**After the visit to the paving contractors' dealer**

They want a hydraulic laying clamp for their catalogue. It hangs from a mini excavator, lifts a whole layer of concrete pavers off the pack and sets it tight against the laid edge. Today three people lay by hand. With the clamp, one drives and one guides it. We expect 200 a year. It is a mid-priced tool: buyers compare it with hiring, but won't forgive a dropped layer.

**Stones**
- Layers up to 400 kg, stones 60 to 140 mm thick.
- 650 to 1,200 mm long in the gripping direction (the pallet sets the 1,200), up to 1,100 mm across.
- The usual layer is five rows of 160 mm stones, packed in straight rows 950 to 1,100 mm long. It must be laid in running bond, alternate rows offset by 80 mm.
- Edge stones must stay down when the clamp lets go. Finished paving must not be marked.

**Safety**
- EN 13155: grip for twice the load. A burst hose must not drop the layer.

**Carrier**
- Two double-acting oil circuits, 25 to 80 l/min, 180 to 320 bar, at most 10 bar in the return. No electrics.
- 35 mm boom pins, 180 mm apart. The boom eye is 130 mm wide; the bucket link needs 230 mm.
- The boom end may lean 30 degrees any way. Every layer should still hang within about 5 degrees of level, and turn to any heading from the cab.
- At most 300 kg without stones, and 1,500 mm wide on the trailer.
- Picking up, from first contact to firm grip, within 5 seconds.

It lives outdoors in sand, cement dust and rain, and gets knocked about.

Our shop is a steel fabricator. Dedicated tooling won't pay at this number, and the deburring drum takes nothing longer than 300 mm.

The designer's answer:

**Loose stones hang as an arch**

Nothing ties the stones together, so a gripped layer is a flat arch and the jaws supply its thrust: weight × span / (8 × depth of grip). With 400 kg, 1,200 mm and 70 mm of depth that is 3,924 × 1,200 / 560 = 8.4 kN. EN 13155 doubles it to 16.8 kN. Shallower grips carry less in proportion, so 35 mm is good for 200 kg. A 1,200 by 1,100 mm layer of 60 mm stones weighs about 180 kg, so that suffices.

A vacuum plate would need no arch, but it needs its own pump and leaks at every joint. A scissor clamp worked by the load would have to multiply 3.9 kN more than four times, and still could not offset the rows. The carrier has oil, so I use a cylinder.

A 50/28 cylinder pulling at 160 bar gives 1,348 mm² × 16 MPa = 21.6 kN, and 24.3 kN at the 180 bar relief setting. Covering all layers with its stroke would take 680 mm. With this cylinder's 154 mm of dead length it would be 834 mm long when closed, but at the narrowest setting only 430 mm lie between its anchor and the back of the moving jaw. So the stroke is 200 mm, and a pin in nine holes 60 mm apart adds 480 mm by hand. The opening runs from 580 to 1,260 mm.

Only one jaw moves. The other is welded to the frame and is the reference for the laid edge. Two moving jaws would keep the load centred, but need a second slide and something to synchronise them. The price is a load centre that wanders 275 mm between the shortest and longest layers, which the suspension must absorb.

The moving jaw rides on two 50 × 70 × 5 mm tubes, 520 mm apart, in box guides lined with polyamide, which tolerates sand. The grip acts 168 mm below the cylinder, so each arm bends with 21.6 × 0.168 / 2 = 1.8 kNm, about 110 MPa at its 40 mm holes. Its root welds still need a fatigue sum. On a 1,200 mm layer 435 mm of arm remain in the guide. Only the far guide has side strips, so the near arm floats and welding errors cannot jam the slide.

Stones vary in size, so a rigid jaw would hold the longest row and drop its neighbour. Each jaw carries twelve spring steel blades, 4 mm thick and 99 mm wide, standing 58 mm free. Each takes 1.8 kN and yields about 1.6 mm. The stress is 1,800 × 58 / (99 × 4² / 6) = 395 MPa, or about 590 MPa if only eight bear. Uneven contact can add about a fifth, so their fatigue life needs a test.

**Straight rows into running bond**

Two side jaws push alternate rows from opposite ends. The pushers are M12 bolts in a C-rail, with heads about 100 mm off its face. Three of five rows of a 400 kg layer need about 240 × 9.81 × 0.7 = 1.6 kN, plus rubbing between rows.

Sliding side jaws would stay down beside the stones and hit the laid paving. Mine swing up through 160 degrees. A cylinder straight onto the jaw would end within about 10 degrees of its dead centre, with hardly any lever, so instead it turns a rocker through 64 degrees, and a link makes 160 of that. With the jaw closed the cylinder's effective lever is about 40 mm: 19.1 kN at 130 bar gives 760 Nm, or 2.5 kN at the deepest of three rail positions.

Each side jaw sits on a sleeve that slides 240 mm along a cross beam, set by an M16 spindle. Full travel takes 120 turns. That is slow, but threaded rod is cheap and cannot slip, and a crew changes stone size rarely.

**One lever, in the right order**

With no electrics, pressure does the sequencing. The push-off bar lifts first, the side jaws close from 80 bar, the main jaw from 130, and the side jaws rise again from 160. Three sequence cartridges and the relief valve share a milled aluminium block. Regulators hold 18 l/min, so any carrier gives the same speed: roughly 0.1 s for the bar, 1.4 s for the side jaws, at most 0.9 s for the main jaw and 0.5 s to raise the sides.

A pilot-operated check valve bolted directly on the main barrel keeps the grip if a hose bursts. A small accumulator follows the stones as they settle, and a gauge shows the trapped pressure.

For letting go, two coil springs press a bar on the edge row before the jaw opens. They give 2 × 9.6 × 102 = 2.0 kN at the 48 mm grip setting. The ram lifts the bar with 3.9 kN at 80 bar, against about 2.9 kN at the deepest grip, friction included. A screw above the ram sets the depth from 35 to 70 mm. Polyamide rollers hold the fingertips 25 or 5 mm above the finished paving, and the feet and the bar's shoes have polyethylene soles.

**Hanging level from a leaning boom**

Two crossed 25 mm pins give 35 degrees each way between steel stops. Below them is a bought endless rotator, rated at 1,000 kg and 350 Nm. The layer has 400 × (1.2² + 1.1²) / 12 = 88 kg m² about it, and the clamp perhaps 60. Reaching 90 degrees a second in one second takes 148 × 1.57 = 230 Nm, and it gives 280. Its two oil passages feed the clamp, so no hose winds up.

Under the rotator a sprung arm rocks on one bolt, which fits any of five seats 60 mm apart. The worst error is then 30 mm, with the combined centre of gravity about 415 mm below the bolt: roughly 4 degrees, and nearer 5 for a light layer, where that centre lies higher. Two springs and two chains steady the arm.

**Building 200 a year**

Castings would need patterns, so the structure is laser-cut and folded S355 plate with sawn tube, welded in jigs, then zinc-plated and yellow-passivated, apart from the boom hanger and the link below it, which are powder-coated black. Tabs and cut-outs locate the parts. Laser-cut pieces up to 300 mm are tumbled; longer ones have their edges brushed by hand when the welds are dressed. That is labour I accept. The side linkage's pins are turned from 42CrMo4 and, except in the cylinders' own eyes, run in dry polymer bushes, since grease collects sand. The two crossed pins under the boom, which carry everything, get greased bronze bushes. Cylinders, valves, rotator, springs for the suspension, rails and fittings are bought.

Assembly starts with the plated frame: slide strips, valve block and feet, then main cylinder and moving jaw, push-off bar, side carriages, rollers, and last the suspension, rotator and boom hanger. Side hoses loop past their cylinders and back so that the carriages can travel. Clips and linch pins let worn pivots be changed on site.

**Against the brief**

- 400 kg at twice the load: to be tested with the proof load. At 70 mm of grip the cylinder pulls 21.6 kN against 16.8, less the friction in the slide. At a coefficient of 0.3 that leaves 21.6 / (1 + 2 × 0.3 × 168 / 435) = 17.5 kN; from about 0.37 it falls short and needs slicker strips.
- Stones 60 to 140 mm thick: met, within 400 kg and the reduced load at shallow grip.
- Layers 650 to 1,200 mm long: met, 580 to 1,260 mm of opening. 1,100 mm across: met, 1,180 mm once offset, on 1,200 mm jaws.
- Running bond, five rows: reach met for rows of 835 to 1,120 mm; whether the 0.9 kN left over covers the rubbing is to be tested. The 760 mm rails reach no more rows; longer layers to be offset need longer rails. For layers shorter than the rails, a cock parks each side jaw.
- Burst hose: met by the valves on the barrels. The gauge's steel pipe is the only line behind them; how fast its throttle lets the grip fade after a break has to be worked out.
- Edge row stays down, paving unmarked: to be tested.
- Oil supply: flow met. A 180 bar carrier leaves only 20 bar above the last step for losses, and the 10 bar return adds to that; to be tested. If losses use it up, the last step must be set lower and the main cylinder made larger. At 320 bar the relief valve guards the block, but the rotator's motor, quoted at 200 bar, needs its maker's approval for that pressure or its own relief valve.
- No electrics: met.
- Sand, cement dust, rain and knocks: not shown. Wet cement attacks zinc and bare aluminium, so the zinc's thickness and a coating for the valve block must be settled.
- Boom: met, 35 mm pins 180 mm apart, 136 mm between the sleeves for the eye and 236 mm for the link.
- Boom lean: met, 35 degrees. Any heading: met.
- Level within 5 degrees: by estimate about 4 with a full layer and 5 with a light one, to be tested.
- Mass: met, 265 kg estimated.
- Trailer width: met, 1,363 mm over the handles with the side carriages near their inner end.
- Pick-up time: about 3 s by calculation, to be tested with cold oil.
- Price: not costed; needed before release.

design.py (build123d, millimetres) builds the pieces and their assembly, and ends with product, the parts list, where each made piece names the folder of its shop programs. Its other words: bodies: what moves as one, the first standing still; joins: how the copies of a body hold; joints: a tree, each at 0 in the pose drawn; stops: copies that meet at the end of a range; loops: pins that close a linkage; followers: pushed along until they touch; springs: their two ends; cables: drawn only; order: each copy with the way it comes from, and how far; show: about six seconds of the product at work; stands: false if it is held, hung or bolted down; mounted: what a wall, door or bench holds; slings: cloth or cord fast to two bodies; part_of: the larger machine; carries: the load of its use; yearly: how many are made in a year; spec: the ratings, loads, sizes and flows of such a product; drives: what moves each axis; tools: tool points with their payload. Part 1 of 5:

FILE: design.py
"""Hydraulic paver laying clamp: 400 kg, one oil circuit, with rotator, cardan and boom hanger."""

import math

from build123d import *


# X runs from the sand end to the roller end, Y along the main jaws. "Near" is -Y, "far" is +Y.

# ---- stock and fits
THIN, PLATE, STOUT, THICK, HEAVY = 3, 5, 6, 8, 10  # plate thicknesses
BEND_R = 10  # inside radius in 5 mm S355
SLOT_PLAY = 0.3  # round a tab or a tube in its cut-out
CLEAR = {6: 6.6, 8: 9, 10: 11, 12: 13.5, 16: 17}  # clearance holes
LEAD_IN, DRAIN_D = 0.5, 8
POINT = 0.3  # a 118 degree drill's point, in diameters
PIN_D, PIN_PLAY, PIN_HOLE, PIN_HEAD_D, PIN_HEAD_H, PIN_TAIL = 16, 0.08, 16.3, 22, 3, 4.5
BOW_BOLT_L, BOW_BOLT_THREAD, BOW_WASHER_T = 60, 18, 3  # ISO 7379 shoulder bolt 16 x 60, M12
CLIP_GROOVE_D, CLIP_T, CLIP_GROOVE_W, PIN_FLOAT = 12, 1.3, 1.35, 0.8  # DIN 6799 - 12
HUB_D, BUSH_D, BUSH_L = 30, 18, 15  # ISO 3547 bush 16 x 18 x 15
FORK_GAP = 40  # between the two plates of an arm
HUB_L = FORK_GAP - 1

# ---- main jaws
TIP_Z, ROLLER_TIP_X, OPENING = 25, 368, 900
SAND_TIP_X = ROLLER_TIP_X - OPENING
JAW_L, LEAN = 1200, 20
FINGERS, FINGER_L, FINGER_T, FINGER_GAP = 12, 110, 4, 1  # 1140 N/mm: each gives 1.6 mm under the grip, and so evens out the rows
FINGER_PITCH = JAW_L / FINGERS
FLANGE_S, BOLT_S, ROLLER_KNEE_S, BRACE_S = 58, 85, 119, 108  # measured up the fingers from their tips
FACE_T, FACE_BEND_R = HEAVY, 20  # the folded faces that carry the fingers, thickness
FLANGE_MID = FINGER_T + FACE_T / 2
BOLT_YS = [(k + 0.5) * FINGER_PITCH / 2 - JAW_L / 2 for k in range(2 * FINGERS)]
SPRING_WASHER_T = 2.5
JAW_END_Z = 165

# ---- main slide
GUIDE_Y, GUIDE_Z = 260, 190
ARM_W, ARM_H, ARM_WALL, ARM_L, ARM_BEVEL = 50, 70, 5, 1185, 3
ARM_HOLE_D, ARM_HOLE_XS = 40, [110 + 68 * k for k in range(6)]
# Polyamide strips line both guides above and below. Only the far guide has them at its sides too, so that the near arm floats
PAD_ROOM, PAD_T, PAD_W = 6, 5, 40
SPIGOT_D, SPIGOT_PRESS, SPIGOT_XS, SPIGOT_SLOT = 20, 0.1, (-160, 430), (28, 20.5)  # the rear spigot lies in a slot, so that the strip can swell
GUIDE_IN_W, GUIDE_IN_H = ARM_W + 2 * PAD_ROOM, ARM_H + 2 * PAD_ROOM
GUIDE_W = GUIDE_IN_W + 2 * PLATE
GUIDE_TOP, GUIDE_BOTTOM = GUIDE_Z + GUIDE_IN_H / 2 + PLATE, GUIDE_Z - GUIDE_IN_H / 2 - PLATE
GUIDE_INNER, GUIDE_OUTER = GUIDE_Y - GUIDE_W / 2, GUIDE_Y + GUIDE_W / 2
GUIDE_X0, GUIDE_CHIN_X, GUIDE_X1, SLIT_X, SLIT_H = -277, -180, 463, -215, 8
MOUTH_BAR_D, MOUTH_BAR_L = 12, 78
TAB_XS, TAB_L = (-105, 60, 222, 385), 46
ADJUSTER_W, ADJUSTER_H = 32, 12
STUB_W, STUB_H, STUB_WALL, STUB_L, STUB_HOLE_D, STUB_HOLE_XS = 70, 90, 3, 100, 24, (24, 71)

# ---- sand jaw; w is measured outward from the fingertips
BACK_W, BACK_KNEE_Z = 108, 135
BACK_X = SAND_TIP_X - BACK_W
SHELF_Z, ARM_TOP = GUIDE_Z - ARM_H / 2, GUIDE_Z + ARM_H / 2
TOP_HALF, TOP_STEP_Z, TOP_W, TOP_END_W, FLARE_W, FLARE_Y = 415, 197, 53, 78, 8, 185
GRIP_W, GRIP_Y, GRIP_Z, GRIP_L, GRIP_POST = 77, 560, 179, 120, (25, 8, 136)
ROOT_X, ROOT_PLATE = BACK_X + BEND_R, (100, ARM_H - BEND_R)  # a plate ties each arm and the channel to the jaw's back
GUSSET_W, GUSSET_TIP_W = 150, -15
CHANNEL_W, CHANNEL_H, CHANNEL_WALL, CHANNEL_BEND_R, CHANNEL_L = 84, 60, 4, 8, 582
WIDTH_PITCH, WIDTH_IN, WIDTH_OUT, WIDTH_OVERRUN = 60, 3, 5, 3  # holes to either side of the one in use, and on to the stop screws

# ---- cylinders
BORE, MAIN_ROD_D, SIDE_ROD_D, BARREL_D, EYE_D, SEAL_PLAY = 50, 28, 25, 60, 32, 0.1
MAIN_BASE_X, MAIN_Z, MAIN_CLOSED, MAIN_STROKE, MAIN_OUT = 110, 193, 354, 200, 140
MAIN_EYE_X = MAIN_BASE_X - MAIN_CLOSED - MAIN_OUT
STOP_SCREW_X = MAIN_EYE_X + WIDTH_OUT * WIDTH_PITCH + WIDTH_OVERRUN + (EYE_D + 8) / 2
MAIN_PORTS, MAIN_SEAT_H, SKID_PLAY = (55, 285), 34, 0.5
SIDE_STROKE, SIDE_PORTS, STANDPIPE_H, COCK_SEAT_H, COCK_L = 140, (55, 105), 80, 44, 80  # both hose nuts stand clear above the cheeks
RAM_D, RAM_L, RAM_BORE, RAM_ROD_D, RAM_STROKE, RAM_PORT_Z, RAM_SEAT_X = 40, 118, 25, 16, 80, 100, 26
CHECK_L, CHECK_T, MAIN_CHECK_W, RAM_CHECK_W, CHECK_PORT, CHECK_NIPPLE_L, BANJO_PITCH = 84, 30, 36, 56, 30, 34, 30  # the check valves on the barrels
ACCUMULATOR_D, ACCUMULATOR_L = 64, 85
NIPPLE_D, NIPPLE_AF = 16, 19

# ---- roller jaw
WING_Y, WING_SLOPE, WING_ROOT_X, WING_WALL_X, WING_FLOOR_Z = 530, 5, 340, 363, 140
WING_ROOT_Z = GUIDE_TOP - PLATE
WING_END_Z = WING_ROOT_Z - (WING_Y - GUIDE_OUTER) * math.tan(math.radians(WING_SLOPE))
DOUBLER_X, DOUBLER_H, DOUBLER_SLOT = 290, 32, (4, 14)
SPACER_D, SPACER_WALL = 16, 2.5
DECK_X, DECK_T, LOWER_DECK_Z, UPPER_DECK_Z = 278, THICK, 157, 223
DECK_RIM = 8  # round the holes that guide the push springs

# ---- push-off device
BAR_X, BAR_Z, BAR_W, BAR_WALL, BAR_L, BAR_END_W, BAR_END_OUT = 312, 95, 40, 2, 880, 32, 30
BAR_END_L, KNOB_Y = 200, 405
UPRIGHT_X, UPRIGHT_Y, UPRIGHT_W, SHOE_X, SHOE_TOP, SHOULDER_Z, SHOE_SOLE = 326, 190, 40, 185, 130, 118, (243, 73)
# Polyamide guides take the uprights, with play enough for the bar to rock until it lies flat on the stones
LINER, LINER_Y, LINER_SCREWS, LINER_ROCK, DECK_SLOT_PLAY = (76, 38, 12), 12, [(-26, 21), (26, 21)], 1.5, 3
BUFFER_D, BUFFER_L, BAR_DROP = 40, 15, 55  # the bar follows the edge row down to the laid paving
BAR_RISE = LOWER_DECK_Z - LINER[2] - SHOULDER_Z
BUFFER_Z = UPPER_DECK_Z + DECK_T + BUFFER_D / 2 + BAR_DROP
PILLAR_D, PILLAR_Y, GUIDE_PLAY, PILLAR_THREAD = 25, 66, 0.8, (20, 25)
RAM_TIP_Z = LOWER_DECK_Z + DECK_T + RAM_L + 3 + RAM_STROKE
DEPTH_SCREW_L, DEPTH_SCREW_OUT = 60, 13  # 0 to 35 out of the crosshead lets the roller-end fingers 35 to 70 down the stones
CROSSHEAD_Z, CROSSHEAD_W, CROSSHEAD_T = RAM_TIP_Z + DEPTH_SCREW_OUT, 36, 12
PILLAR_L = CROSSHEAD_Z - BAR_Z - BAR_W / 2
COIL_D, COIL_WIRE, COIL_TURNS, COIL_FREE = 66, 6.5, 9, 210  # 9.6 N/mm, EN 10270-1 DH, ground and shot-peened: the pair carries the landed clamp
COIL_FITTED = UPPER_DECK_Z - BAR_Z - BAR_W / 2

# ---- centre frame
BEAM_X, BEAM_Z = -85, 332
BRIDGE_W, BRIDGE_H, BRIDGE_WALL = 100, 40, 5
BEAM_W, BEAM_H, BEAM_WALL, BEAM_L = 80, 60, 4, 840
PEDESTAL_GAP = 22
PEDESTAL_Y = PEDESTAL_GAP / 2 + THICK
TILT_X, TILT_Z, TILT_BOSS_R, TILT_RANGE, PEDESTAL_TAIL = -55, 535, 28, 30, (164, 10)  # the tail carries the tilt's last stop
HANG_XS = [60 * k for k in (0, -2, -1, 1, 2)]  # seats for the tilt bolt along the bow, so that any layer hangs near level
STOP_LUG_TILTS, STOP_LUG_W = (24, 16), 12  # the last two seats draw the springs further, so a lug ends the tilt sooner in each
HOSE_REST_Z, HOSE_REST_D, HOSE_REST_L = 384, 12, 240  # keeps the hoses off the carriages
GAUGE_X, GAUGE_Y, GAUGE_Z, GAUGE_SHELF_Z, GAUGE_D, GAUGE_GUARD_W = 5, 100, 480, 420, 63, 84
GAUGE_STEM, GAUGE_FLATS, GAUGE_SEAL_T = (13.2, 13), (14, 10), 1.5  # EN 837 G1/4 B, sealed on its end face
BULKHEAD_D, BULKHEAD_L, BULKHEAD_OUT = 20, 14, 17
GAUGE_WALL_Y = GAUGE_Y - GAUGE_FLATS[1] - 1 - BULKHEAD_L

# ---- side carriages; u is measured outward from the centre line
SLEEVE_W, SLEEVE_H, SLEEVE_WALL, SLEEVE_U1 = 90, 70, 3, 420  # 2 a side clears the tubes' tolerances and the seam
COLLAR_PLAY, COLLAR_RIM, CRADLE_L = 0.6, 2, 130  # the laser-cut collar, not the raw bore, guides it
SIDE_IN, SIDE_OUT = 20, 220  # width setting, from where it stands
SLEEVE_U0, PLAY_SCREW_U, PLAY_SCREW_OUT = PEDESTAL_Y + SIDE_IN + PLATE, 388, 1.9
CROSS_W, CROSS_H, CROSS_WALL, CROSS_U = 40, 50, 5, 340
CROSS_Z = BEAM_Z + SLEEVE_H / 2 + CROSS_H / 2
SPINDLE_X, SPINDLE_Z, SPINDLE_D, SPINDLE_PITCH, SPINDLE_L = -14, 287, 16, 2, 400
SPINDLE_NUT_U, SPINDLE_NUT_T, SPINDLE_FLOAT, SPINDLE_HOLE, THIN_NUT_H = 272, 20, 0.2, 20, 8
SPINDLE_TOE = (45, 12)
SPINDLE_U0 = SPINDLE_NUT_U - SIDE_OUT - 2 * THIN_NUT_H
HANDLE_D, HANDLE_WALL, HANDLE_R, HANDLE_X = 26.9, 2.6, 70, 146
HANDLE_LEAN, HANDLE_LEG, HANDLE_CORNER = 12, 305, (306, 668, 855)
SOCKET_D, SOCKET_WALL, SOCKET_L, SOCKET_BOLT_S, HANDLE_FOOT_S = 33.7, 3, 70, 42, 10

# ---- side jaws and their linkage; points are (u, z)
JAW_PIVOT, JAW_SWING, JAW_ARM_X, JAW_ARM_R = (472, 335), 160, 170, 25
JAW_CROSS_W, JAW_CROSS_WALL, JAW_CROSS_UP = 50, 5, 156
LINKAGE_X = 48
ROCKER_PIVOT, ROCKER_TIP, ROD_PIN, LINK_PIN, CYLINDER_PIN = (425, 425), (555, 266), (490, 310), (490, 390), (75, 330)
BOSS_R, CHEEK_GAP = 17, BARREL_D + 2
TONGUE_R, TONGUE_GAP, SADDLE_W, SADDLE_H = 24, 22, 12, (15, 40)
LONG_HUB_L = CHEEK_GAP + 2 * PLATE
ROCKER_GAP = LONG_HUB_L + 1
SIDE_OPEN = math.dist(CYLINDER_PIN, ROD_PIN)
RAIL_L, RAIL_H, RAIL_D, RAIL_WALL, RAIL_SLOT, RAIL_X = 760, 50, 30, 3, 22, -20  # both rails are set alike, to pass the fingers and the wings
RAIL_T, RAIL_FACE_N = 280, -28  # along the arm from its pivot, and square to it
RAIL_BACK_N = RAIL_FACE_N - RAIL_D
CARRIER_L, CARRIER_SCREW_X, SCREW_TIP_HOLE = 520, 220, 16
CARRIER_BACK_N = RAIL_BACK_N - RAIL_D
DEPTH_TS, DEPTH_PITCH, STRAP_T = (179, 200), 21, 15  # three rail depths, to go with the three depths of grip
CAP_N = CARRIER_BACK_N + STRAP_T + THICK
SLOT_NUT = (38, 30, 12)
ADAPTER_XS, ADAPTER_L, ADAPTER_IN = ((-326, -4, 318), (-165, 157)), 120, 25

# ---- depth feet
FOOT_TUBE, FOOT_TUBE_WALL, FOOT_TUBE_L, FOOT_Z, FOOT_PLAY = 40, 3, 465, 183, 0.5
FOOT_Y = GUIDE_OUTER + FOOT_PLAY + FOOT_TUBE / 2
FOOT_X, FOOT_POST, FOOT_POST_WALL, FOOT_POST_Z = -342, 30, 1.5, (122, 260)
FOOT_LEG, FOOT_LEG_WALL, FOOT_LEG_L, FOOT_PIN_Z, FOOT_PIN_PITCH = 25, 2, 165, 245, 20
FOOT_PIN_ZS = [FOOT_PIN_Z, FOOT_PIN_Z - FOOT_PIN_PITCH]  # for 34, 54 and 74 of grip
SOLE_Z, SOLE, FOOT_PLATE, SOLE_SCREW_Y = 79, (78, 76, 10), (70, 72), 25
SOLE_R, SOLE_SINK_D = 8, 15
FOOT_HOLE_D, FOOT_HOLE_XS = 15, [-298 + 30 * k for k in range(12)]  # the first hole, for the narrowest layers
FOOT_SLEEVE_X, SPRING_BOLT_X, WELD_NUT_H = (-175, 160), FOOT_HOLE_XS[5], 12
FOOT_SLEEVE_Y = FOOT_Y + FOOT_TUBE / 2 + FOOT_PLAY + THIN
LOCK_PIN_D, LOCK_PIN_HOLE, FOOT_BAIL, POST_BAIL = 8, 8.5, (52, -36), (-35, 18)

# ---- rollers
POST_X, POST_Y, POST_W, POST_WALL, POST_Z = 604, 412, 40, 3, (110, 270)
POST_SLEEVE_W, POST_SLEEVE_WALL, POST_SLEEVE_Z = 50, 4, (190, 265)
POST_PIN_Z, POST_PIN_PITCH, CAP_R, CAP_UP, SIGHT_SLOT, POST_PIVOT_HOLE = 240, 20, 25, 17, (36, 18), 16.25  # the second hole leaves the fingertips 5 over the paving
SIGHT_Z = POST_PIN_Z - POST_SLEEVE_Z[0] - 2
OUTRIGGER_Z, OUTRIGGER_BOLT_Y, OUTRIGGER_ROOT_H, OUTRIGGER_RISE, OUTRIGGER_END_H = 175, 44, 56, 14, 40
CARRIER_Z, CARRIER_GAP, HEEL_DROP = 136, POST_W + 0.6, 6
WHEEL_SWING = 20  # a second stop keeps the axle short of the dead centre under its pivot
WHEEL_D, WHEEL_W, WHEEL_DISH, WHEEL_DISH_D, WHEEL_EDGE_R, AXLE_D, AXLE_PLAY = 125, 45, 8, (100, 64), 4, 20, 0.3
AXLE_AT, NOSE_AT, CORD_AT = (-32, WHEEL_D / 2 - CARRIER_Z), (-101, -29), (455, 172)
WHEEL_Y = CARRIER_GAP / 2 + PLATE + 0.7
AXLE_L = 2 * (WHEEL_Y + WHEEL_W - WHEEL_DISH + 0.5)
AXLE_THREAD_L, AXLE_HOLE_L = 22, 27
CORD_ROD_D, CORD_ROD_L = 8, 60

# ---- valve housing and block; a runs along the tilted block, b up it, d inward from its near face
HOUSING_Y, HOUSING_REAR_X = 130, BEAM_X - BRIDGE_W / 2
HOUSING_NOSE = [(-418, 279), (-440, 317), (-403, 411), (-263, 405)]
COVER_SCREWS = [(1, 50), (2, 100)]  # which flat of the cover, and how far along it
LUG_W, LUG_T, HOUSING_SLOT, HOUSING_SLOT_AT = 22, 8, (26, 5), (-366, 267)
CLAMP_AT, CLAMP = (-187, BEAM_Z), (54, 24, 16, 6)
BLOCK_X, BLOCK_Z, BLOCK_TILT, BLOCK_A, BLOCK_B, BLOCK_L = -318, 321, 21, 110, 90, 195
BLOCK_SCREWS = [(a, b) for a in (-39, 39) for b in (-33, 33)]
# SAE size 08 cavities, 3/4-16 UNF: sealing lands as (diameter, depth), and the depths of the side ports
CAVITY_D, CAVITY_PITCH, CAVITY_THREAD_L, CAVITY_DRILL, CAVITY_SEAT, LAND_LEAD = 19.05, 25.4 / 16, 13, 17.5, (20.66, 15), 20
CAVITY, RELIEF_CAVITY = [(CAVITY_DRILL, 19.1), (15.875, 33.3), (14.29, 43.3)], [(CAVITY_DRILL, 18.2), (12.7, 29.5)]
UPPER_PORT, MIDDLE_PORT, SIDE_PORT_D = 14.3, 28.6, 5.5
VALVE_A, RELIEF_A, RELIEF_B, RELIEF_LINK_D = 20, -33, -4, 45
VALVE_DS = {"side close": 80, "side open": 125, "main close": 170}
OPEN_B, WORK_B = BLOCK_B / 2 - UPPER_PORT, BLOCK_B / 2 - MIDDLE_PORT
GALLERIES = [(VALVE_A, -10, 16, UPPER_PORT), (VALVE_A - 14, OPEN_B, 14, RELIEF_LINK_D)]  # close and open: a, b, diameter, inner end
OUTLETS = {"close": (UPPER_PORT, RELIEF_B), "open": (RELIEF_LINK_D, OPEN_B), **{name: (d, WORK_B) for name, d in VALVE_DS.items()}}
PORT_D, PORT_PITCH, PORT_DEPTH, STUD_L, SUPPLY_D, DRILLING_D, PLUG_D, PLUG_L = 14, 1.5, 14, 12, 18, 8, 10, 8  # ISO 9974 ports M14, M18 x 1.5 and M10 x 1
RELIEF_DRILLINGS = {"close": (7.5, RELIEF_A + 6), "open": (DRILLING_D, RELIEF_A)}  # diameter and inner end: they run on to the relief valve
# Straight studs are screwed in first; elbows and tees go on them with swivel nuts (ISO 8434-1, 10L and 12L), and need no turning
STUD_HEX_H, CONE_D, CONE_L, ELBOW_OUT, ELBOW_UP, TEE_OUT, REGULATOR_L = 8, 16, 11, 26, 45, 63, 68
INLET_TURNS = (-58, -28)
SUPPLY_HOSE, WORK_HOSE, GAUGE_PIPE, SLEEVE = 14, 12, 6, 36

# ---- suspension, in the leaning frame of its arm, from the tilt pin
ARM_LEAN, BOW_TOP, BOW_KNEE_X, BOW_DROOP, BOW_H, BOW_X = 10, 135, -48, 17, 40, (-185, 235)
BOW_END_TOP = BOW_TOP - (BOW_KNEE_X - BOW_X[0]) * math.tan(math.radians(BOW_DROOP))
SHAFT_D, SHAFT_PLAY, SHAFT_PIN_Z, SHAFT_Z = 46, 0.3, 112, 90
SOCKET_WEB_X = (SHAFT_D + SHAFT_PLAY + PLATE) / 2
SOCKET_WEB_Z = (TILT_BOSS_R + (SOCKET_WEB_X + PLATE / 2) * math.sin(math.radians(TILT_RANGE))) / math.cos(math.radians(TILT_RANGE))  # its foot stops the tilt
EYE_HOLE_R, EYE_RIM_R = 8, 16
SPRING_EYE, CHAIN_EYE, SPARE_EYE = (80, 62), (48, 112), (22, 86)  # y, z in the end plates
HOOK_ANGLE, HOOK_SLOT = 31, 8
SPRING_X, SPRING_Z, SPRING_LUG_GAP = -248, 265, 26
CHAIN_X, CHAIN_Y, CHAIN_Z = 398, 245, 256
DRAWBAR_WIRE, DRAWBAR_R, DRAWBAR_COIL = 5, 13, (50, 5.5, 13, 122, 172)  # outside, wire, turns, start, length
CHAIN_WIRE, CHAIN_R, CHAIN_LINKS, RING_R = 6, 8.5, 19, 14  # without their shrink sleeves
SPARE_LINKS, CHAIN_PITCH = 5, 24  # let into the chains for the seats toward the sand end; for the others, a lower link is hooked in

# ---- rotator, cardan and hanger
ROTATOR_TURN, ROTATOR_Z, ROTATOR_R, FLANGE_ZS, FLANGE_H = 40, 170, 56, (190, 250), 16
ROTOR_PORT_Z, ROTOR_PORT_Y, ROTOR_PORT_OUT = 156, 13, 50
STATOR_PORTS, STATOR_PORT_OUT, STATOR_PORT_TURN = [(-13, 283), (13, 283), (-36, 262), (36, 262)], 115, 220
EAR_Z, EAR_TOP, EAR_GAP, EAR_T, EAR_W, EAR_FLOOR = 338, 370, 52, 26, 64, 42
GUARD_W, GUARD_Z, GUARD_SCREW_Y = 76, 272, 18
CARDAN_PIN_D, CARDAN_HOLE, CARDAN_BUSH_D, CARDAN_BUSH_L = 25, 25.3, 28, 20
LINK_T, LINK_L, LINK_W, LINK_HEAD_H, LINK_R = 50, 78, 84, 50, 28
NIPPLE_HOLE = 6  # M6 grease nipple
CARDAN_ANGLES, CARDAN_SWING = (6, 6), 35
SWING_SIN, SWING_COS = math.sin(math.radians(CARDAN_SWING)), math.cos(math.radians(CARDAN_SWING))
LINK_HEEL_Z, LINK_HEEL_R, SIDE_NIPPLE_Z = -20, 6, 8  # the link's heels land between the rotator's ears
LINK_HEEL_Y = (EAR_FLOOR - LINK_HEEL_R + LINK_HEEL_Z * SWING_COS) / SWING_SIN
FORK_STOP_Z = (LINK_HEAD_H / 2 + THICK / 2 * SWING_SIN) / SWING_COS  # the link's head lands on the fork's stop
FORK_W, FORK_T, FORK_R, FORK_TOP, FORK_PLATE, FORK_BOLTS = 86, 12, 35, 58, (90, 164), (32, 69)
CARDAN_GRIP = FORK_W + 2 * FORK_T
HANGER_Z, HANGER_GAP, HANGER_W, HANGER_BEND_R = FORK_TOP + THICK, 236, 100, 20
BOOM_PINS, BOOM_PIN_D, BOOM_HOLE = [(0, 200), (-64, 368)], 35, 35.5
BOOM_GRIP, BOOM_SLEEVE = HANGER_GAP + 2 * HEAVY, (48.3, 6, 50)
RIB_H, COUPLING_Z, COUPLING_YS = 95, 132, (-75, -25, 25, 75)
LINCH_D, LINCH_HOLE, BIG_HEAD_H, BIG_HEAD_OVER, BIG_TAIL, BIG_CHAMFERS = 8, 8.2, 5, 10, 11, (2, 1)
CARDAN_WASHER_T, BOOM_WASHER_T, LINCH_FLOAT = 4, 6, 0.4  # ISO 7089 M24 and ISO 8738 36
BOOM_SHIM_T = 2  # chosen from 0 to 4 to suit the welded hanger's width
CARDAN_LINCH_AT, BOOM_LINCH_AT = CARDAN_GRIP + CARDAN_WASHER_T + LINCH_FLOAT + LINCH_D / 2, BOOM_GRIP + BOOM_SHIM_T + BOOM_WASHER_T + LINCH_FLOAT + LINCH_D / 2


# ---------------------------------------------------------------- sketches and places
def rounded(*corners):
    """A polygon; a third number rounds that corner."""
    with BuildSketch() as shape:
        Polygon(*[c[:2] for c in corners], align=None)
        for x, y, r in (c for c in corners if len(c) > 2):
            fillet(shape.vertices().sort_by_distance((x, y))[0], r)
    return shape.sketch


def both_halves(*corners):
    """The same from its right half, which is mirrored about the second axis."""
    return rounded(*corners, *[(-c[0], *c[1:]) for c in reversed(corners)])


def lever(*bosses):
    """The outline that runs anticlockwise round bosses (x, y, radius); radius 0 is a corner."""
    turns = [math.atan2(b[1] - a[1], b[0] - a[0]) - math.acos((a[2] - b[2]) / math.dist(a[:2], b[:2])) for a, b in zip(bosses, bosses[1:] + bosses[:1])]
    on = lambda boss, turn: (boss[0] + boss[2] * math.cos(turn), boss[1] + boss[2] * math.sin(turn))
    with BuildSketch() as shape:
        with BuildLine():
            for k, boss in enumerate(bosses):
                if boss[2]:
                    ThreePointArc(on(boss, turns[k - 1]), on(boss, turns[k - 1] + (turns[k] - turns[k - 1]) % math.tau / 2), on(boss, turns[k]))
                Line(on(boss, turns[k]), on(bosses[(k + 1) % len(bosses)], turns[k]))
        make_face()
    return shape.sketch


def folded(line, t, r):
    """The section of a sheet t thick, folded along its middle line with inside radius r."""
    line = [Vector(p) for p in line]
    ways = [(b - a).normalized() for a, b in zip(line, line[1:])]
    faces = []
    for side in (1, -1):
        face = []
        for k, point in enumerate(line):
            before, after = ways[max(k - 1, 0)], ways[min(k, len(ways) - 1)]
            corner = point + Vector(0, 0, side).cross(before + after) * (t / 2 / (1 + before.dot(after)))
            face.append((corner.X, corner.Y, r + t * (before.cross(after).Z * side < 0))[:3 if 0 < k < len(ways) else 2])
        faces += face[::side]
    return rounded(*faces)


def box_section(w, h, wall):
    with BuildSketch() as shape:
        RectangleRounded(w, h, 2 * wall)
        RectangleRounded(w - 2 * wall, h - 2 * wall, wall, mode=Mode.SUBTRACT)
    return shape.sketch


def discs(d, *centres):
    with BuildSketch() as shape:
        with Locations(*centres or [(0, 0)]):
            Circle(d / 2)
    return shape.sketch


def ring(d, bore):
    return discs(d) - discs(bore)


def hexagon(across_flats):
    with BuildSketch() as shape:
        RegularPolygon(across_flats / 2, 6, major_radius=False)
    return shape.sketch


def leaning(s, d, angle=LEAN):
    """The point s along a line that leans outward by angle, and d square to it."""
    a = math.radians(angle)
    return (s * math.sin(a) + d * math.cos(a), s * math.cos(a) - d * math.sin(a))


def less(point, origin):
    return (point[0] - origin[0], point[1] - origin[1])


def toward(point, way):
    """A place whose z axis points that way."""
    return Location(Plane(origin=point, z_dir=way))


def spot(place, *point):
    return (place * Pos(*point)).position


def way_of(place, *way):
    return spot(place, *way) - place.position


def spanning(a, b):
    """A place at a whose z axis points to b, and whose x axis is as near X as it can be."""
    z = (b - a).normalized()
    return Location(Plane(origin=a, x_dir=Vector(1, 0, 0) - z * z.X, z_dir=z))


def sides(xs, *places):
    """Places given for the far side at x = 0: first the near copies at each x, then the far ones."""
    return [Pos(x, 0, 0) * Rot(0, 0, turn) * place for turn in (180, 0) for x in xs for place in places]


def pair(y, *places):
    """Places shifted to the near side, then to the far side."""
    return [Pos(0, side * y, 0) * place for side in (-1, 1) for place in places]


X, Y, Z = Vector(1, 0, 0), Vector(0, 1, 0), Vector(0, 0, 1)
ROLLER_JAW, SAND_JAW = Pos(ROLLER_TIP_X, 0, TIP_Z), Pos(SAND_TIP_X, 0, TIP_Z) * Rot(0, 0, 180)
FINGER_FACES = [jaw * Rot(0, LEAN, 0) for jaw in (ROLLER_JAW, SAND_JAW)]
WEB_W, KNEE_H = leaning(ROLLER_KNEE_S, FLANGE_MID)
WEB_INNER, WEB_OUTER = ROLLER_TIP_X + WEB_W - FACE_T / 2, ROLLER_TIP_X + WEB_W + FACE_T / 2
SAND_FOOT, SHELF_H = leaning(FLANGE_S, FLANGE_MID), SHELF_Z - FACE_T / 2 - TIP_Z
SAND_KNEE_W = SAND_FOOT[0] + (SHELF_H - SAND_FOOT[1]) * math.tan(math.radians(LEAN))
OUTRIGGER_X = WEB_OUTER + THICK
OUTRIGGER_BOLT_YS = [side * POST_Y + k * OUTRIGGER_BOLT_Y for side in (-1, 1) for k in (-1, 1)]
SIDE_JAW = Pos(0, *JAW_PIVOT)
RAIL_TILT = 180 - JAW_SWING
RAIL_FRAME = SIDE_JAW * Rot(-RAIL_TILT, 0, 0)
HANDLE_FOOT = Pos(0, CROSS_U, CROSS_Z + CROSS_H / 2) * Rot(-HANDLE_LEAN, 0, 0)
BLOCK = Pos(BLOCK_X, -HOUSING_Y, BLOCK_Z) * Rot(0, BLOCK_TILT, 0)
BOW = Pos(TILT_X, 0, TILT_Z) * Rot(0, -ARM_LEAN, 0)
HANG_SEATS = [(seat.X, seat.Z) for seat in (spot(BOW, x, 0, 0) for x in HANG_XS)]
ROTATOR = BOW * Rot(0, 0, -ROTATOR_TURN)
CARDAN = ROTATOR * Pos(0, 0, EAR_Z) * Rot(-CARDAN_ANGLES[0], 0, 0)
HANGER = CARDAN * Pos(0, 0, LINK_L) * Rot(0, CARDAN_ANGLES[1], 0)


def hooked(eye, other, plate_normal, inner_r):
    """The middle of a wire loop that hangs in a plate's eye and pulls toward the other point."""
    pull = other - eye
    return eye + (pull - plate_normal * pull.dot(plate_normal)).normalized() * (EYE_HOLE_R + math.sqrt(inner_r**2 - (STOUT / 2) ** 2) - 0.3)


def chain_ends(side):
    low, high = Vector(CHAIN_X, side * CHAIN_Y, CHAIN_Z), spot(BOW, BOW_X[1] + STOUT / 2, side * CHAIN_EYE[0], CHAIN_EYE[1])
    return hooked(low, high, X, RING_R - CHAIN_WIRE / 2), hooked(high, low, way_of(BOW, 1, 0, 0), RING_R - CHAIN_WIRE / 2)


def spare_chain_ends(side):
    eye = spot(BOW, BOW_X[1] + STOUT / 2, side * SPARE_EYE[0], SPARE_EYE[1])
    top = hooked(eye, eye - Z, way_of(BOW, 1, 0, 0), RING_R - CHAIN_WIRE / 2)
    return top, top - Z


def spring_ends(side):
    low, high = Vector(SPRING_X, side * GUIDE_Y, SPRING_Z), spot(BOW, BOW_X[0] - STOUT / 2, side * SPRING_EYE[0], SPRING_EYE[1])
    return low + (high - low).normalized() * 4.8, hooked(high, low, way_of(BOW, 1, 0, 0), DRAWBAR_R - DRAWBAR_WIRE / 2)


def cover_screw(k, y, out):
    """The place of a cover screw, so far outside the edge of the housing's sides."""
    flat, along = COVER_SCREWS[k]
    a, b = (Vector(x, y, z) for x, z in HOUSING_NOSE[flat:flat + 2])
    run = (b - a).normalized()
    return Location(Plane(origin=a + run * along + run.cross(Y) * out, x_dir=run, z_dir=run.cross(Y)))


# ---------------------------------------------------------------- frame
def spigot_holes():
    with BuildSketch() as holes:
        add(discs(SPIGOT_D, (SPIGOT_XS[0], 0)))
        with Locations((SPIGOT_XS[1], 0)):
            SlotOverall(*SPIGOT_SLOT)
    return holes.sketch


def make_guide_side():
    h = GUIDE_IN_H / 2
    with BuildPart() as side:
        with BuildSketch(Plane.XZ):
            # the slit lets the sand jaw's top flange pass at the narrowest setting
            add(rounded((GUIDE_CHIN_X, -h), (GUIDE_X1, -h), (GUIDE_X1, h), (SLIT_X, h), (SLIT_X, h - SLIT_H, 3), (GUIDE_X0, h - SLIT_H, 3), (GUIDE_X0, 0, 10)))
            with Locations(*[(x, 0) for x in TAB_XS]):
                Rectangle(TAB_L, GUIDE_IN_H + 2 * PLATE)
            add(spigot_holes(), mode=Mode.SUBTRACT)
        extrude(amount=PLATE / 2, both=True)
    return side.part


def guide_lid(x0):
    with BuildPart() as lid:
        with BuildSketch():
            add(rounded((x0, -GUIDE_W / 2, 5), (GUIDE_X1, -GUIDE_W / 2), (GUIDE_X1, GUIDE_W / 2), (x0, GUIDE_W / 2, 5)))
            with Locations(*[(x, side * GUIDE_W / 2) for x in TAB_XS for side in (-1, 1)]):
                Rectangle(TAB_L + SLOT_PLAY, 2 * PLATE + SLOT_PLAY, mode=Mode.SUBTRACT)
            add(spigot_holes(), mode=Mode.SUBTRACT)
        extrude(amount=PLATE)
    return lid.part


def make_guide_top():
    return guide_lid(GUIDE_X0)


def make_guide_bottom():
    return guide_lid(GUIDE_CHIN_X)


def make_guide_stub():
    with BuildPart() as stub:
        extrude(Plane.YZ * box_section(STUB_W, STUB_H, STUB_WALL), STUB_L)
        extrude(Plane.XZ * discs(STUB_HOLE_D, *[(x, 0) for x in STUB_HOLE_XS]), STUB_W, both=True, mode=Mode.SUBTRACT)
    return stub.part


def make_mouth_bar():
    with BuildPart() as bar:
        extrude(discs(MOUTH_BAR_D), MOUTH_BAR_L / 2, both=True)
    return bar.part


def make_slide_pad():
    with BuildPart() as pad:
        with BuildSketch():
            add(rounded(*[(x, side * PAD_W / 2, 4) for x, side in ((GUIDE_CHIN_X, -1), (GUIDE_X1, -1), (GUIDE_X1, 1), (GUIDE_CHIN_X, 1))]))
        extrude(amount=-PAD_T)
        extrude(discs(SPIGOT_D + SPIGOT_PRESS, *[(x, 0) for x in SPIGOT_XS]), PLATE)
        chamfer(pad.edges().group_by(Axis.Z)[-1], LEAD_IN)
    return pad.part


def make_adjuster_nut():
    with BuildPart() as nut:
        with BuildSketch():
            RectangleRounded(ADJUSTER_W, ADJUSTER_W, 3)
            Circle(12 / 2, mode=Mode.SUBTRACT)  # M12
        extrude(amount=ADJUSTER_H)
    return nut.part


def make_roller_jaw_face():
    top, notch, inner, outer = WING_ROOT_Z - TIP_Z, GUIDE_BOTTOM - TIP_Z, GUIDE_INNER - SLOT_PLAY / 2, GUIDE_OUTER + SLOT_PLAY / 2
    line = [leaning(FLANGE_S, FLANGE_MID), (WEB_W, KNEE_H), (WEB_W, top)]
    with BuildPart() as face:
        extrude(Plane.XZ * folded(line, FACE_T, FACE_BEND_R), JAW_L / 2, both=True)
        with BuildSketch(Plane.YZ):
            add(both_halves((JAW_L / 2, 0), (JAW_L / 2, JAW_END_Z - TIP_Z), (WING_Y, WING_END_Z - TIP_Z), (outer, top), (outer, notch), (inner, notch),
                    (inner, top)))
            add(discs(CLEAR[10], *[(y, OUTRIGGER_Z - TIP_Z) for y in OUTRIGGER_BOLT_YS]), mode=Mode.SUBTRACT)
            add(discs(30, *[(y, GUIDE_Z - TIP_Z) for y in (-324, -130, 0, 130, 324)]), mode=Mode.SUBTRACT)
        extrude(amount=100, mode=Mode.INTERSECT)
        extrude(Rot(0, LEAN, 0) * (Plane.YZ * discs(CLEAR[10], *[(y, BOLT_S) for y in BOLT_YS])), 20, mode=Mode.SUBTRACT)
    return face.part


def make_far_wing():
    """The inner wall and floor of the roller jaw's overhanging end."""
    length, floor = JAW_L / 2 - GUIDE_OUTER, WING_FLOOR_Z + PLATE / 2
    with BuildPart() as wing:
        extrude(Plane.XZ * folded([(PLATE / 2, WING_ROOT_Z), (PLATE / 2, floor), (WEB_INNER - WING_WALL_X, floor)], PLATE, BEND_R), length, dir=Y)
        with BuildSketch(Plane.YZ):
            add(rounded((0, WING_FLOOR_Z - 1), (length, WING_FLOOR_Z - 1), (length, JAW_END_Z), (WING_Y - GUIDE_OUTER, WING_END_Z), (0, WING_ROOT_Z)))
            add(discs(CLEAR[10], *[(y - GUIDE_OUTER, OUTRIGGER_Z) for y in OUTRIGGER_BOLT_YS[2:]]), mode=Mode.SUBTRACT)
            with Locations((WING_Y - GUIDE_OUTER - 12, OUTRIGGER_Z + 6)):
                SlotOverall(60, 24, mode=Mode.SUBTRACT)
        extrude(amount=100, mode=Mode.INTERSECT)
    return wing.part


def make_near_wing():
    with BuildPart() as wing:
        mirror(make_far_wing(), Plane.XZ)
    return wing.part


def make_wing_top():
    length = (WING_Y - GUIDE_OUTER) / math.cos(math.radians(WING_SLOPE))
    root, wall, web, heel = 0, WING_WALL_X - WING_ROOT_X, WEB_OUTER - WING_ROOT_X, GUIDE_X1 - WING_ROOT_X
    with BuildPart() as top:
        with BuildSketch():
            add(rounded((root, 0), (heel, 0), (web + 2, length, 3), (wall - 2, length, 3)))
            add(rounded((28, 30, 6), (64, 30, 6), (62, 105, 6), (32, 105, 6)), mode=Mode.SUBTRACT)
            add(rounded((84, 22, 5), (107, 22, 5), (94, 92, 4), (84, 92, 4)), mode=Mode.SUBTRACT)
            add(rounded((33, 140, 6), (60, 140, 6), (56, 210, 6), (37, 210, 6)), mode=Mode.SUBTRACT)
        extrude(amount=PLATE / 2, both=True)
    return top.part


def make_wing_doubler():
    length = WING_WALL_X - DOUBLER_X
    with BuildPart() as doubler:
        with BuildSketch(Plane.XZ):
            add(rounded((0, 0), (0, -DOUBLER_H, 3), (length, -DOUBLER_H), (length, 0)))
            with Locations((14, -DOUBLER_H / 2), (length - 14, -DOUBLER_H / 2)):
                Rectangle(*DOUBLER_SLOT, mode=Mode.SUBTRACT)
        extrude(amount=THIN / 2, both=True)
    return doubler.part


def make_wing_spacer():
    with BuildPart() as spacer:
        extrude(ring(SPACER_D, SPACER_D - 2 * SPACER_WALL), WEB_INNER - WING_WALL_X - PLATE)
    return spacer.part


def deck(centre_d, pillar_d):
    with BuildPart() as plate:
        with BuildSketch():
            with Locations((DECK_X - BAR_X, 0)):
                Rectangle(WEB_INNER - DECK_X, 2 * GUIDE_INNER, align=(Align.MIN, Align.CENTER))
            add(discs(pillar_d + 2 * DECK_RIM, (0, -PILLAR_Y), (0, PILLAR_Y)))
            with Locations(*[(UPRIGHT_X - BAR_X, side * UPRIGHT_Y) for side in (-1, 1)]):
                Rectangle(UPRIGHT_W + 2 * DECK_SLOT_PLAY, HEAVY + 2 * DECK_SLOT_PLAY, mode=Mode.SUBTRACT)
            add(discs(6, *[(UPRIGHT_X - BAR_X + x, side * (UPRIGHT_Y + y)) for x, y in LINER_SCREWS for side in (-1, 1)]), mode=Mode.SUBTRACT)  # M6
            add(discs(centre_d), mode=Mode.SUBTRACT)
            add(discs(pillar_d, (0, -PILLAR_Y), (0, PILLAR_Y)), mode=Mode.SUBTRACT)
        extrude(amount=DECK_T)
    return plate.part


def make_lower_deck():
    return deck(CLEAR[8], COIL_D + 4)


def make_upper_deck():
    return deck(RAM_D + 2 * GUIDE_PLAY, PILLAR_D + 3 * GUIDE_PLAY)


def make_upright_guide():
    (length, width, t), jaw, floor = LINER, UPRIGHT_W / 2 + GUIDE_PLAY, HEAVY / 2 + LINER_ROCK
    with BuildPart() as guide:
        with BuildSketch():
            add(both_halves((jaw, floor, 2.1), (jaw, LINER_Y - width / 2, 1), (length / 2, LINER_Y - width / 2, 4), (length / 2, LINER_Y + width / 2, 4)))
        extrude(amount=t)
        with Locations(*[(x, y, t) for x, y in LINER_SCREWS]):
            CounterSinkHole(CLEAR[6] / 2, SOLE_SINK_D / 2, counter_sink_angle=90)
    return guide.part


def make_bridge():
    with BuildPart() as bridge:
        extrude(Plane.XZ * box_section(BRIDGE_W, BRIDGE_H, BRIDGE_WALL), GUIDE_OUTER - PLATE, both=True)
    return bridge.part


def make_beam():
    with BuildPart() as beam:
        extrude(Plane.XZ * box_section(BEAM_W, BEAM_H, BEAM_WALL), BEAM_L / 2, both=True)
        extrude(discs(CLEAR[12], (0, -PLAY_SCREW_U), (0, PLAY_SCREW_U)), BEAM_H, mode=Mode.SUBTRACT)
    return beam.part


def make_pedestal_cheek():  # carries beam, tilt bolt and main cylinder
    low, left, waist = MAIN_Z + BARREL_D / 2 + 3, BEAM_X - BRIDGE_W / 2 - 16, (GAUGE_X + GAUGE_GUARD_W / 2 + 8, GAUGE_SHELF_Z + 10, 0)
    first, tail = min(HANG_SEATS), spot(BOW, PEDESTAL_TAIL[0], 0, TILT_BOSS_R - PEDESTAL_TAIL[1])
    with BuildPart() as cheek:
        with BuildSketch(Plane.XZ):
            add(lever((left, low, 0), (MAIN_BASE_X - 24, low, 0), (MAIN_BASE_X, MAIN_Z, 20), (MAIN_BASE_X + 24, low + 30, 0), waist, (left, first[1], 0)))
            add(lever((*first, TILT_BOSS_R), (left, first[1] - 2 * TILT_BOSS_R, 0), waist, (tail.X, tail.Z, PEDESTAL_TAIL[1])))
            for x, tilt in zip(HANG_XS[-2:], STOP_LUG_TILTS):
                along, top = leaning(SOCKET_WEB_Z, SOCKET_WEB_X + PLATE / 2, tilt)  # where the socket web's foot lands
                with Locations(Pos(TILT_X, TILT_Z) * Rot(0, 0, ARM_LEAN) * Pos(x + along, top)):
                    RectangleRounded(STOP_LUG_W, TILT_BOSS_R, 2, align=(Align.CENTER, Align.MAX))
            with Locations((BEAM_X, GUIDE_TOP + BRIDGE_H / 2)):
                RectangleRounded(BRIDGE_W + SLOT_PLAY, BRIDGE_H + SLOT_PLAY, 2 * BRIDGE_WALL, mode=Mode.SUBTRACT)
            with Locations((BEAM_X, BEAM_Z)):
                RectangleRounded(BEAM_W + SLOT_PLAY, BEAM_H + SLOT_PLAY, 2 * BEAM_WALL, mode=Mode.SUBTRACT)
            add(discs(PIN_HOLE, (MAIN_BASE_X, MAIN_Z)), mode=Mode.SUBTRACT)
            add(discs(HUB_D + SLOT_PLAY, *HANG_SEATS), mode=Mode.SUBTRACT)
            add(discs(HOSE_REST_D + SLOT_PLAY, (BEAM_X, HOSE_REST_Z)), mode=Mode.SUBTRACT)
            add(discs(32, (SPINDLE_X, SPINDLE_Z)), mode=Mode.SUBTRACT)
        extrude(amount=THICK / 2, both=True)
    return cheek.part


def make_hose_rest():
    with BuildPart() as rest:
        extrude(discs(HOSE_REST_D), HOSE_REST_L / 2, both=True)
    return rest.part


def make_spindle_nut():
    left, foot = BEAM_X + BRIDGE_W / 2 - SPINDLE_X, GUIDE_TOP - SPINDLE_Z
    with BuildPart() as nut:
        with BuildSketch(Plane.XZ):
            add(rounded((left, foot), (14, foot), (14, 17, 8), (left, 17, 8)))
            Circle(SPINDLE_D / 2, mode=Mode.SUBTRACT)  # M16
        extrude(amount=SPINDLE_NUT_T / 2, both=True)
    return nut.part


def eye_lug(height, hole, thickness):
    with BuildPart() as lug:
        with BuildSketch(Plane.YZ):
            add(lever((-20, -height, 0), (20, -height, 0), (0, 0, EYE_RIM_R)))
            Circle(hole / 2, mode=Mode.SUBTRACT)
        extrude(amount=thickness / 2, both=True)
    return lug.part


def make_spring_lug():
    return eye_lug(SPRING_Z - GUIDE_TOP, 10.5, PLATE)


def make_chain_lug():
    return eye_lug(CHAIN_Z - GUIDE_TOP, 2 * EYE_HOLE_R, STOUT)


def make_gauge_bracket():
    shelf, wall, r = GAUGE_SHELF_Z - GAUGE_Z, GAUGE_WALL_Y + THIN / 2, GAUGE_GUARD_W / 2
    with BuildPart() as bracket:
        extrude(Plane.YZ * folded([(PEDESTAL_Y, shelf), (wall, shelf), (wall, r + 10)], THIN, THIN), r, both=True)
        with BuildSketch(Plane.XZ):
            add(rounded((-r, shelf - THIN), (r, shelf - THIN), (r, r + 6, r - 4), (-r, r + 6, r - 4)))
            Circle(BULKHEAD_D / 2 + SLOT_PLAY, mode=Mode.SUBTRACT)
        extrude(amount=GAUGE_Y + 1, dir=Y, mode=Mode.INTERSECT)
    return bracket.part


# ---------------------------------------------------------------- valve housing
def housing_side(with_block):
    rear, foot = HOUSING_REAR_X, GUIDE_TOP + BRIDGE_H
    with BuildPart() as side:
        with BuildSketch(Plane.XZ):
            add(rounded(HOUSING_NOSE[0], (*HOUSING_NOSE[1], THIN), (*HOUSING_NOSE[2], THIN), (*HOUSING_NOSE[3], 20), (-216, 377, 15), (-188, 438, 8), (rear, 438, 8),
                        (rear, foot + 16, 3), (BEAM_X + 35, foot + 16, 5), (BEAM_X + 35, foot), (rear, foot), (rear, GUIDE_TOP + 8), (-332, GUIDE_TOP + 8, 20)))
            with Locations(Pos(BLOCK_X, BLOCK_Z) * Rot(0, 0, -BLOCK_TILT)):
                if with_block:
                    add(discs(CLEAR[8], *BLOCK_SCREWS), mode=Mode.SUBTRACT)
                    add(discs(38, (RELIEF_A, RELIEF_B)), mode=Mode.SUBTRACT)
                else:  # a window for the flow regulators
                    add(lever(*[(a, b, 20) for a, b, *_ in GALLERIES]), mode=Mode.SUBTRACT)
            if with_block:
                add(discs(CLEAR[8], CLAMP_AT), mode=Mode.SUBTRACT)
            with Locations(Pos(HOUSING_SLOT_AT) * Rot(0, 0, -BLOCK_TILT)):
                Rectangle(*HOUSING_SLOT, mode=Mode.SUBTRACT)
            for lug in (cover_screw(k, 0, 0) for k in (0, 1)):  # notches for the cover's lugs
                with Locations(Pos(lug.position.X, lug.position.Z) * Rot(0, 0, math.degrees(math.atan2(way_of(lug, 1, 0, 0).Z, way_of(lug, 1, 0, 0).X)))):
                    Rectangle(LUG_W + SLOT_PLAY, 2 * LUG_T, mode=Mode.SUBTRACT)
        extrude(amount=PLATE / 2, both=True)
    return side.part


def make_near_housing_side():
    return housing_side(True)


def make_far_housing_side():
    return housing_side(False)


def make_cover_lug():
    with BuildPart() as lug:
        with BuildSketch():
            RectangleRounded(LUG_W, LUG_W + 2 * PLATE, 1)
            Circle(6 / 2, mode=Mode.SUBTRACT)  # M6
        extrude(amount=-LUG_T)
    return lug.part


def make_cover():
    edge = [Vector(p) for p in HOUSING_NOSE]
    outs = [Z.cross((b - a).normalized()) for a, b in zip(edge, edge[1:])]
    line = [p + (a + b) * (THIN / 2 / (1 + a.dot(b))) for p, a, b in zip(edge, outs[:1] + outs, outs + outs[-1:])]
    with BuildPart() as cover:
        extrude(Plane.XZ * folded(line, THIN, THIN), HOUSING_Y + PLATE, both=True)
        with Locations(*[cover_screw(k, side * (HOUSING_Y - LUG_W / 2), THIN) for k in (0, 1) for side in (-1, 1)]):
            Hole(CLEAR[6] / 2, 2 * THIN)
    return cover.part


def cavities():
    """The cartridges' cavities: mouth, way in and sealing lands."""
    return [((RELIEF_A, 0, RELIEF_B), (0, 1, 0), RELIEF_CAVITY), *[((VALVE_A, d, BLOCK_B / 2), (0, 0, -1), CAVITY) for d in VALVE_DS.values()]]


def cavity_cones(lands):
    """The O-ring seat and the lead-in to each land: diameter and depth at its top, then at its foot."""
    cone = lambda upper, lower, depth, angle: (upper, depth, lower, depth + (upper - lower) / 2 / math.tan(math.radians(angle)))
    return [cone(CAVITY_SEAT[0], CAVITY_D, 0, CAVITY_SEAT[1]), *[cone(upper, lower, depth, LAND_LEAD) for (upper, depth), (lower, _) in zip(lands, lands[1:])]]


def block_holes():
    """The valve block's drillings: mouth, way in, and steps of (diameter, depth, thread pitch or None). No seal has to pass a cross hole's edge."""
    top, back, inward, down = BLOCK_B / 2, BLOCK_A / 2, (0, 1, 0), (0, 0, -1)
    tapped = lambda d, pitch, *deeper, depth=PORT_DEPTH: [(d, depth, pitch), (round(d - pitch, 1), depth + 3, None), *[(*step, None) for step in deeper]]
    holes = [((a, 0, b), inward, [(8, 16, 1.25), (6.8, 20, None)]) for a, b in BLOCK_SCREWS]
    for mouth, way, lands in cavities():
        nose = RELIEF_LINK_D + DRILLING_D / 2 if way == inward else top - GALLERIES[0][1]
        holes += [(mouth, way, [(CAVITY_D, CAVITY_THREAD_L, CAVITY_PITCH), *[(*step, None) for step in (*lands, (DRILLING_D, nose))]])]
    holes += [((RELIEF_A, RELIEF_LINK_D, top), down, tapped(PLUG_D, 1, (DRILLING_D, top - RELIEF_B), depth=PLUG_L + 1))]
    holes += [((a, BLOCK_L, b), (0, -1, 0), tapped(SUPPLY_D, PORT_PITCH, (bore, BLOCK_L - end))) for a, b, bore, end in GALLERIES]
    for name, (d, b) in OUTLETS.items():
        bore, end = RELIEF_DRILLINGS.get(name, (SIDE_PORT_D, VALVE_A))
        holes += [((back, d, b), (-1, 0, 0), tapped(PORT_D, PORT_PITCH, (bore, back - end)))]
    return holes

def make_valve_block():
    with BuildPart() as block:
        Box(BLOCK_A, BLOCK_L, BLOCK_B, align=(Align.CENTER, Align.MIN, Align.CENTER))
        for mouth, way, steps in block_holes():
            with Locations(toward(mouth, way)):
                for d, depth, _ in steps:
                    Cylinder(d / 2, depth, align=(Align.CENTER, Align.CENTER, Align.MIN), mode=Mode.SUBTRACT)
                with Locations((0, 0, depth)):
                    Cone(d / 2, 0, POINT * d, align=(Align.CENTER, Align.CENTER, Align.MIN), mode=Mode.SUBTRACT)
        for mouth, way, lands in cavities():
            for upper, start, lower, end in cavity_cones(lands):
                with Locations(toward(mouth, way) * Pos(0, 0, start)):
                    Cone(upper / 2, lower / 2, end - start, align=(Align.CENTER, Align.CENTER, Align.MIN), mode=Mode.SUBTRACT)
    return block.part


# ---------------------------------------------------------------- sand jaw and fingers
def make_finger():
    half = (FINGER_PITCH - FINGER_GAP) / 2
    with BuildPart() as finger:
        with BuildSketch(Plane.YZ):
            add(both_halves((half, 0, 2), (half, FINGER_L, 2)))
            add(discs(CLEAR[10], (-FINGER_PITCH / 4, BOLT_S), (FINGER_PITCH / 4, BOLT_S)), mode=Mode.SUBTRACT)
        extrude(amount=FINGER_T)
    return finger.part


def make_sand_jaw_face():
    with BuildPart() as face:
        extrude(Plane.XZ * folded([SAND_FOOT, (SAND_KNEE_W, SHELF_H), (BACK_W, SHELF_H)], FACE_T, FACE_BEND_R), JAW_L / 2, both=True)
        extrude(Rot(0, LEAN, 0) * (Plane.YZ * discs(CLEAR[10], *[(y, BOLT_S) for y in BOLT_YS])), 20, mode=Mode.SUBTRACT)
    return face.part


def make_sand_jaw_back():
    web, top, rear = BACK_W + PLATE / 2, ARM_TOP + PLATE / 2 - TIP_Z, BACK_W + 2 * PLATE
    inner, outer = GUIDE_Y - ARM_W / 2, GUIDE_Y + ARM_W / 2
    with BuildPart() as back:
        extrude(Plane.XZ * folded([(FLARE_W, top), (web, top), (web, BACK_KNEE_Z - TIP_Z), leaning(BRACE_S, FINGER_T + FACE_T + 1.4)], PLATE, BEND_R), JAW_L / 2,
                both=True)
        with BuildSketch(Plane.YZ):
            add(both_halves((JAW_L / 2, 0), (JAW_L / 2, JAW_END_Z - TIP_Z), (TOP_HALF, TOP_STEP_Z - TIP_Z, 10), (TOP_HALF, top + PLATE)))
        extrude(amount=rear, mode=Mode.INTERSECT)
        with BuildSketch(Plane((0, 0, top), -Y, Z)):
            add(both_halves((TOP_HALF + 1, -1), (TOP_HALF + 1, TOP_END_W), (outer, FLARE_W), (inner, FLARE_W), (FLARE_Y, TOP_W)))
        extrude(amount=PLATE, both=True, mode=Mode.SUBTRACT)
    return back.part


def make_slide_arm():
    with BuildPart() as arm:
        extrude(Plane.YZ * box_section(ARM_W, ARM_H, ARM_WALL), ARM_L)
        with BuildSketch(Plane.XZ):
            add(discs(ARM_HOLE_D, *[(x, 0) for x in ARM_HOLE_XS]))
            add(discs(STUB_HOLE_D, *[(GUIDE_X1 + x - ROOT_X, 0) for x in STUB_HOLE_XS]))
            with Locations((ARM_L, -ARM_H / 2), (ARM_L, ARM_H / 2)):
                RegularPolygon(ARM_BEVEL, 4)
        extrude(amount=ARM_W, both=True, mode=Mode.SUBTRACT)
    return arm.part


def make_root_plate():
    w, h = ROOT_PLATE
    with BuildPart() as plate:
        extrude(Plane.YZ * both_halves((w / 2, 0), (w / 2, h, 3)), BEND_R)
    return plate.part


def make_arm_gusset():
    """It lies under the arm, and meets the round of the face's knee with its lower edge."""
    outer = FACE_BEND_R + FACE_T
    root = SAND_KNEE_W + (outer - FACE_T / 2) * math.tan(math.radians(45 - LEAN / 2)) - math.sqrt(outer**2 - (outer - THICK) ** 2)
    with BuildPart() as gusset:
        with BuildSketch(Plane((0, 0, 0), -Y, Z)):
            add(both_halves((ARM_W / 2 - 2 * ARM_WALL, GUSSET_TIP_W, 10), (GUSSET_W / 2, root - THICK, 5), (GUSSET_W / 2, root)))
        extrude(amount=-THICK)
    return gusset.part


def width_holes():
    return [MAIN_EYE_X - ROOT_X + k * WIDTH_PITCH for k in range(-WIDTH_IN, WIDTH_OUT + 1)]


def make_width_channel():
    half, floor = (CHANNEL_W - CHANNEL_WALL) / 2, SHELF_Z + CHANNEL_WALL / 2 - MAIN_Z
    top = SHELF_Z + CHANNEL_H - MAIN_Z
    with BuildPart() as channel:
        extrude(Plane.YZ * folded([(-half, top), (-half, floor), (half, floor), (half, top)], CHANNEL_WALL, CHANNEL_BEND_R), CHANNEL_L)
        with BuildSketch(Plane.XZ):
            add(discs(PIN_HOLE, *[(x, 0) for x in width_holes()]))
            add(discs(CLEAR[8], (STOP_SCREW_X - ROOT_X, 0)))
        extrude(amount=CHANNEL_W, both=True, mode=Mode.SUBTRACT)
    return channel.part


def make_channel_stop():
    half, floor = CHANNEL_W / 2 - CHANNEL_WALL, SHELF_Z + CHANNEL_WALL - MAIN_Z
    with BuildPart() as stop:
        extrude(Plane.YZ * both_halves((half, floor, CHANNEL_BEND_R + 1), (half, floor + CHANNEL_H - CHANNEL_WALL)), -PLATE)
    return stop.part


def make_grip_post():
    w, t, h = GRIP_POST
    with BuildPart() as post:
        extrude(Plane.XZ * both_halves((w / 2, 0), (w / 2, h, 4)), t / 2, both=True)
    return post.part
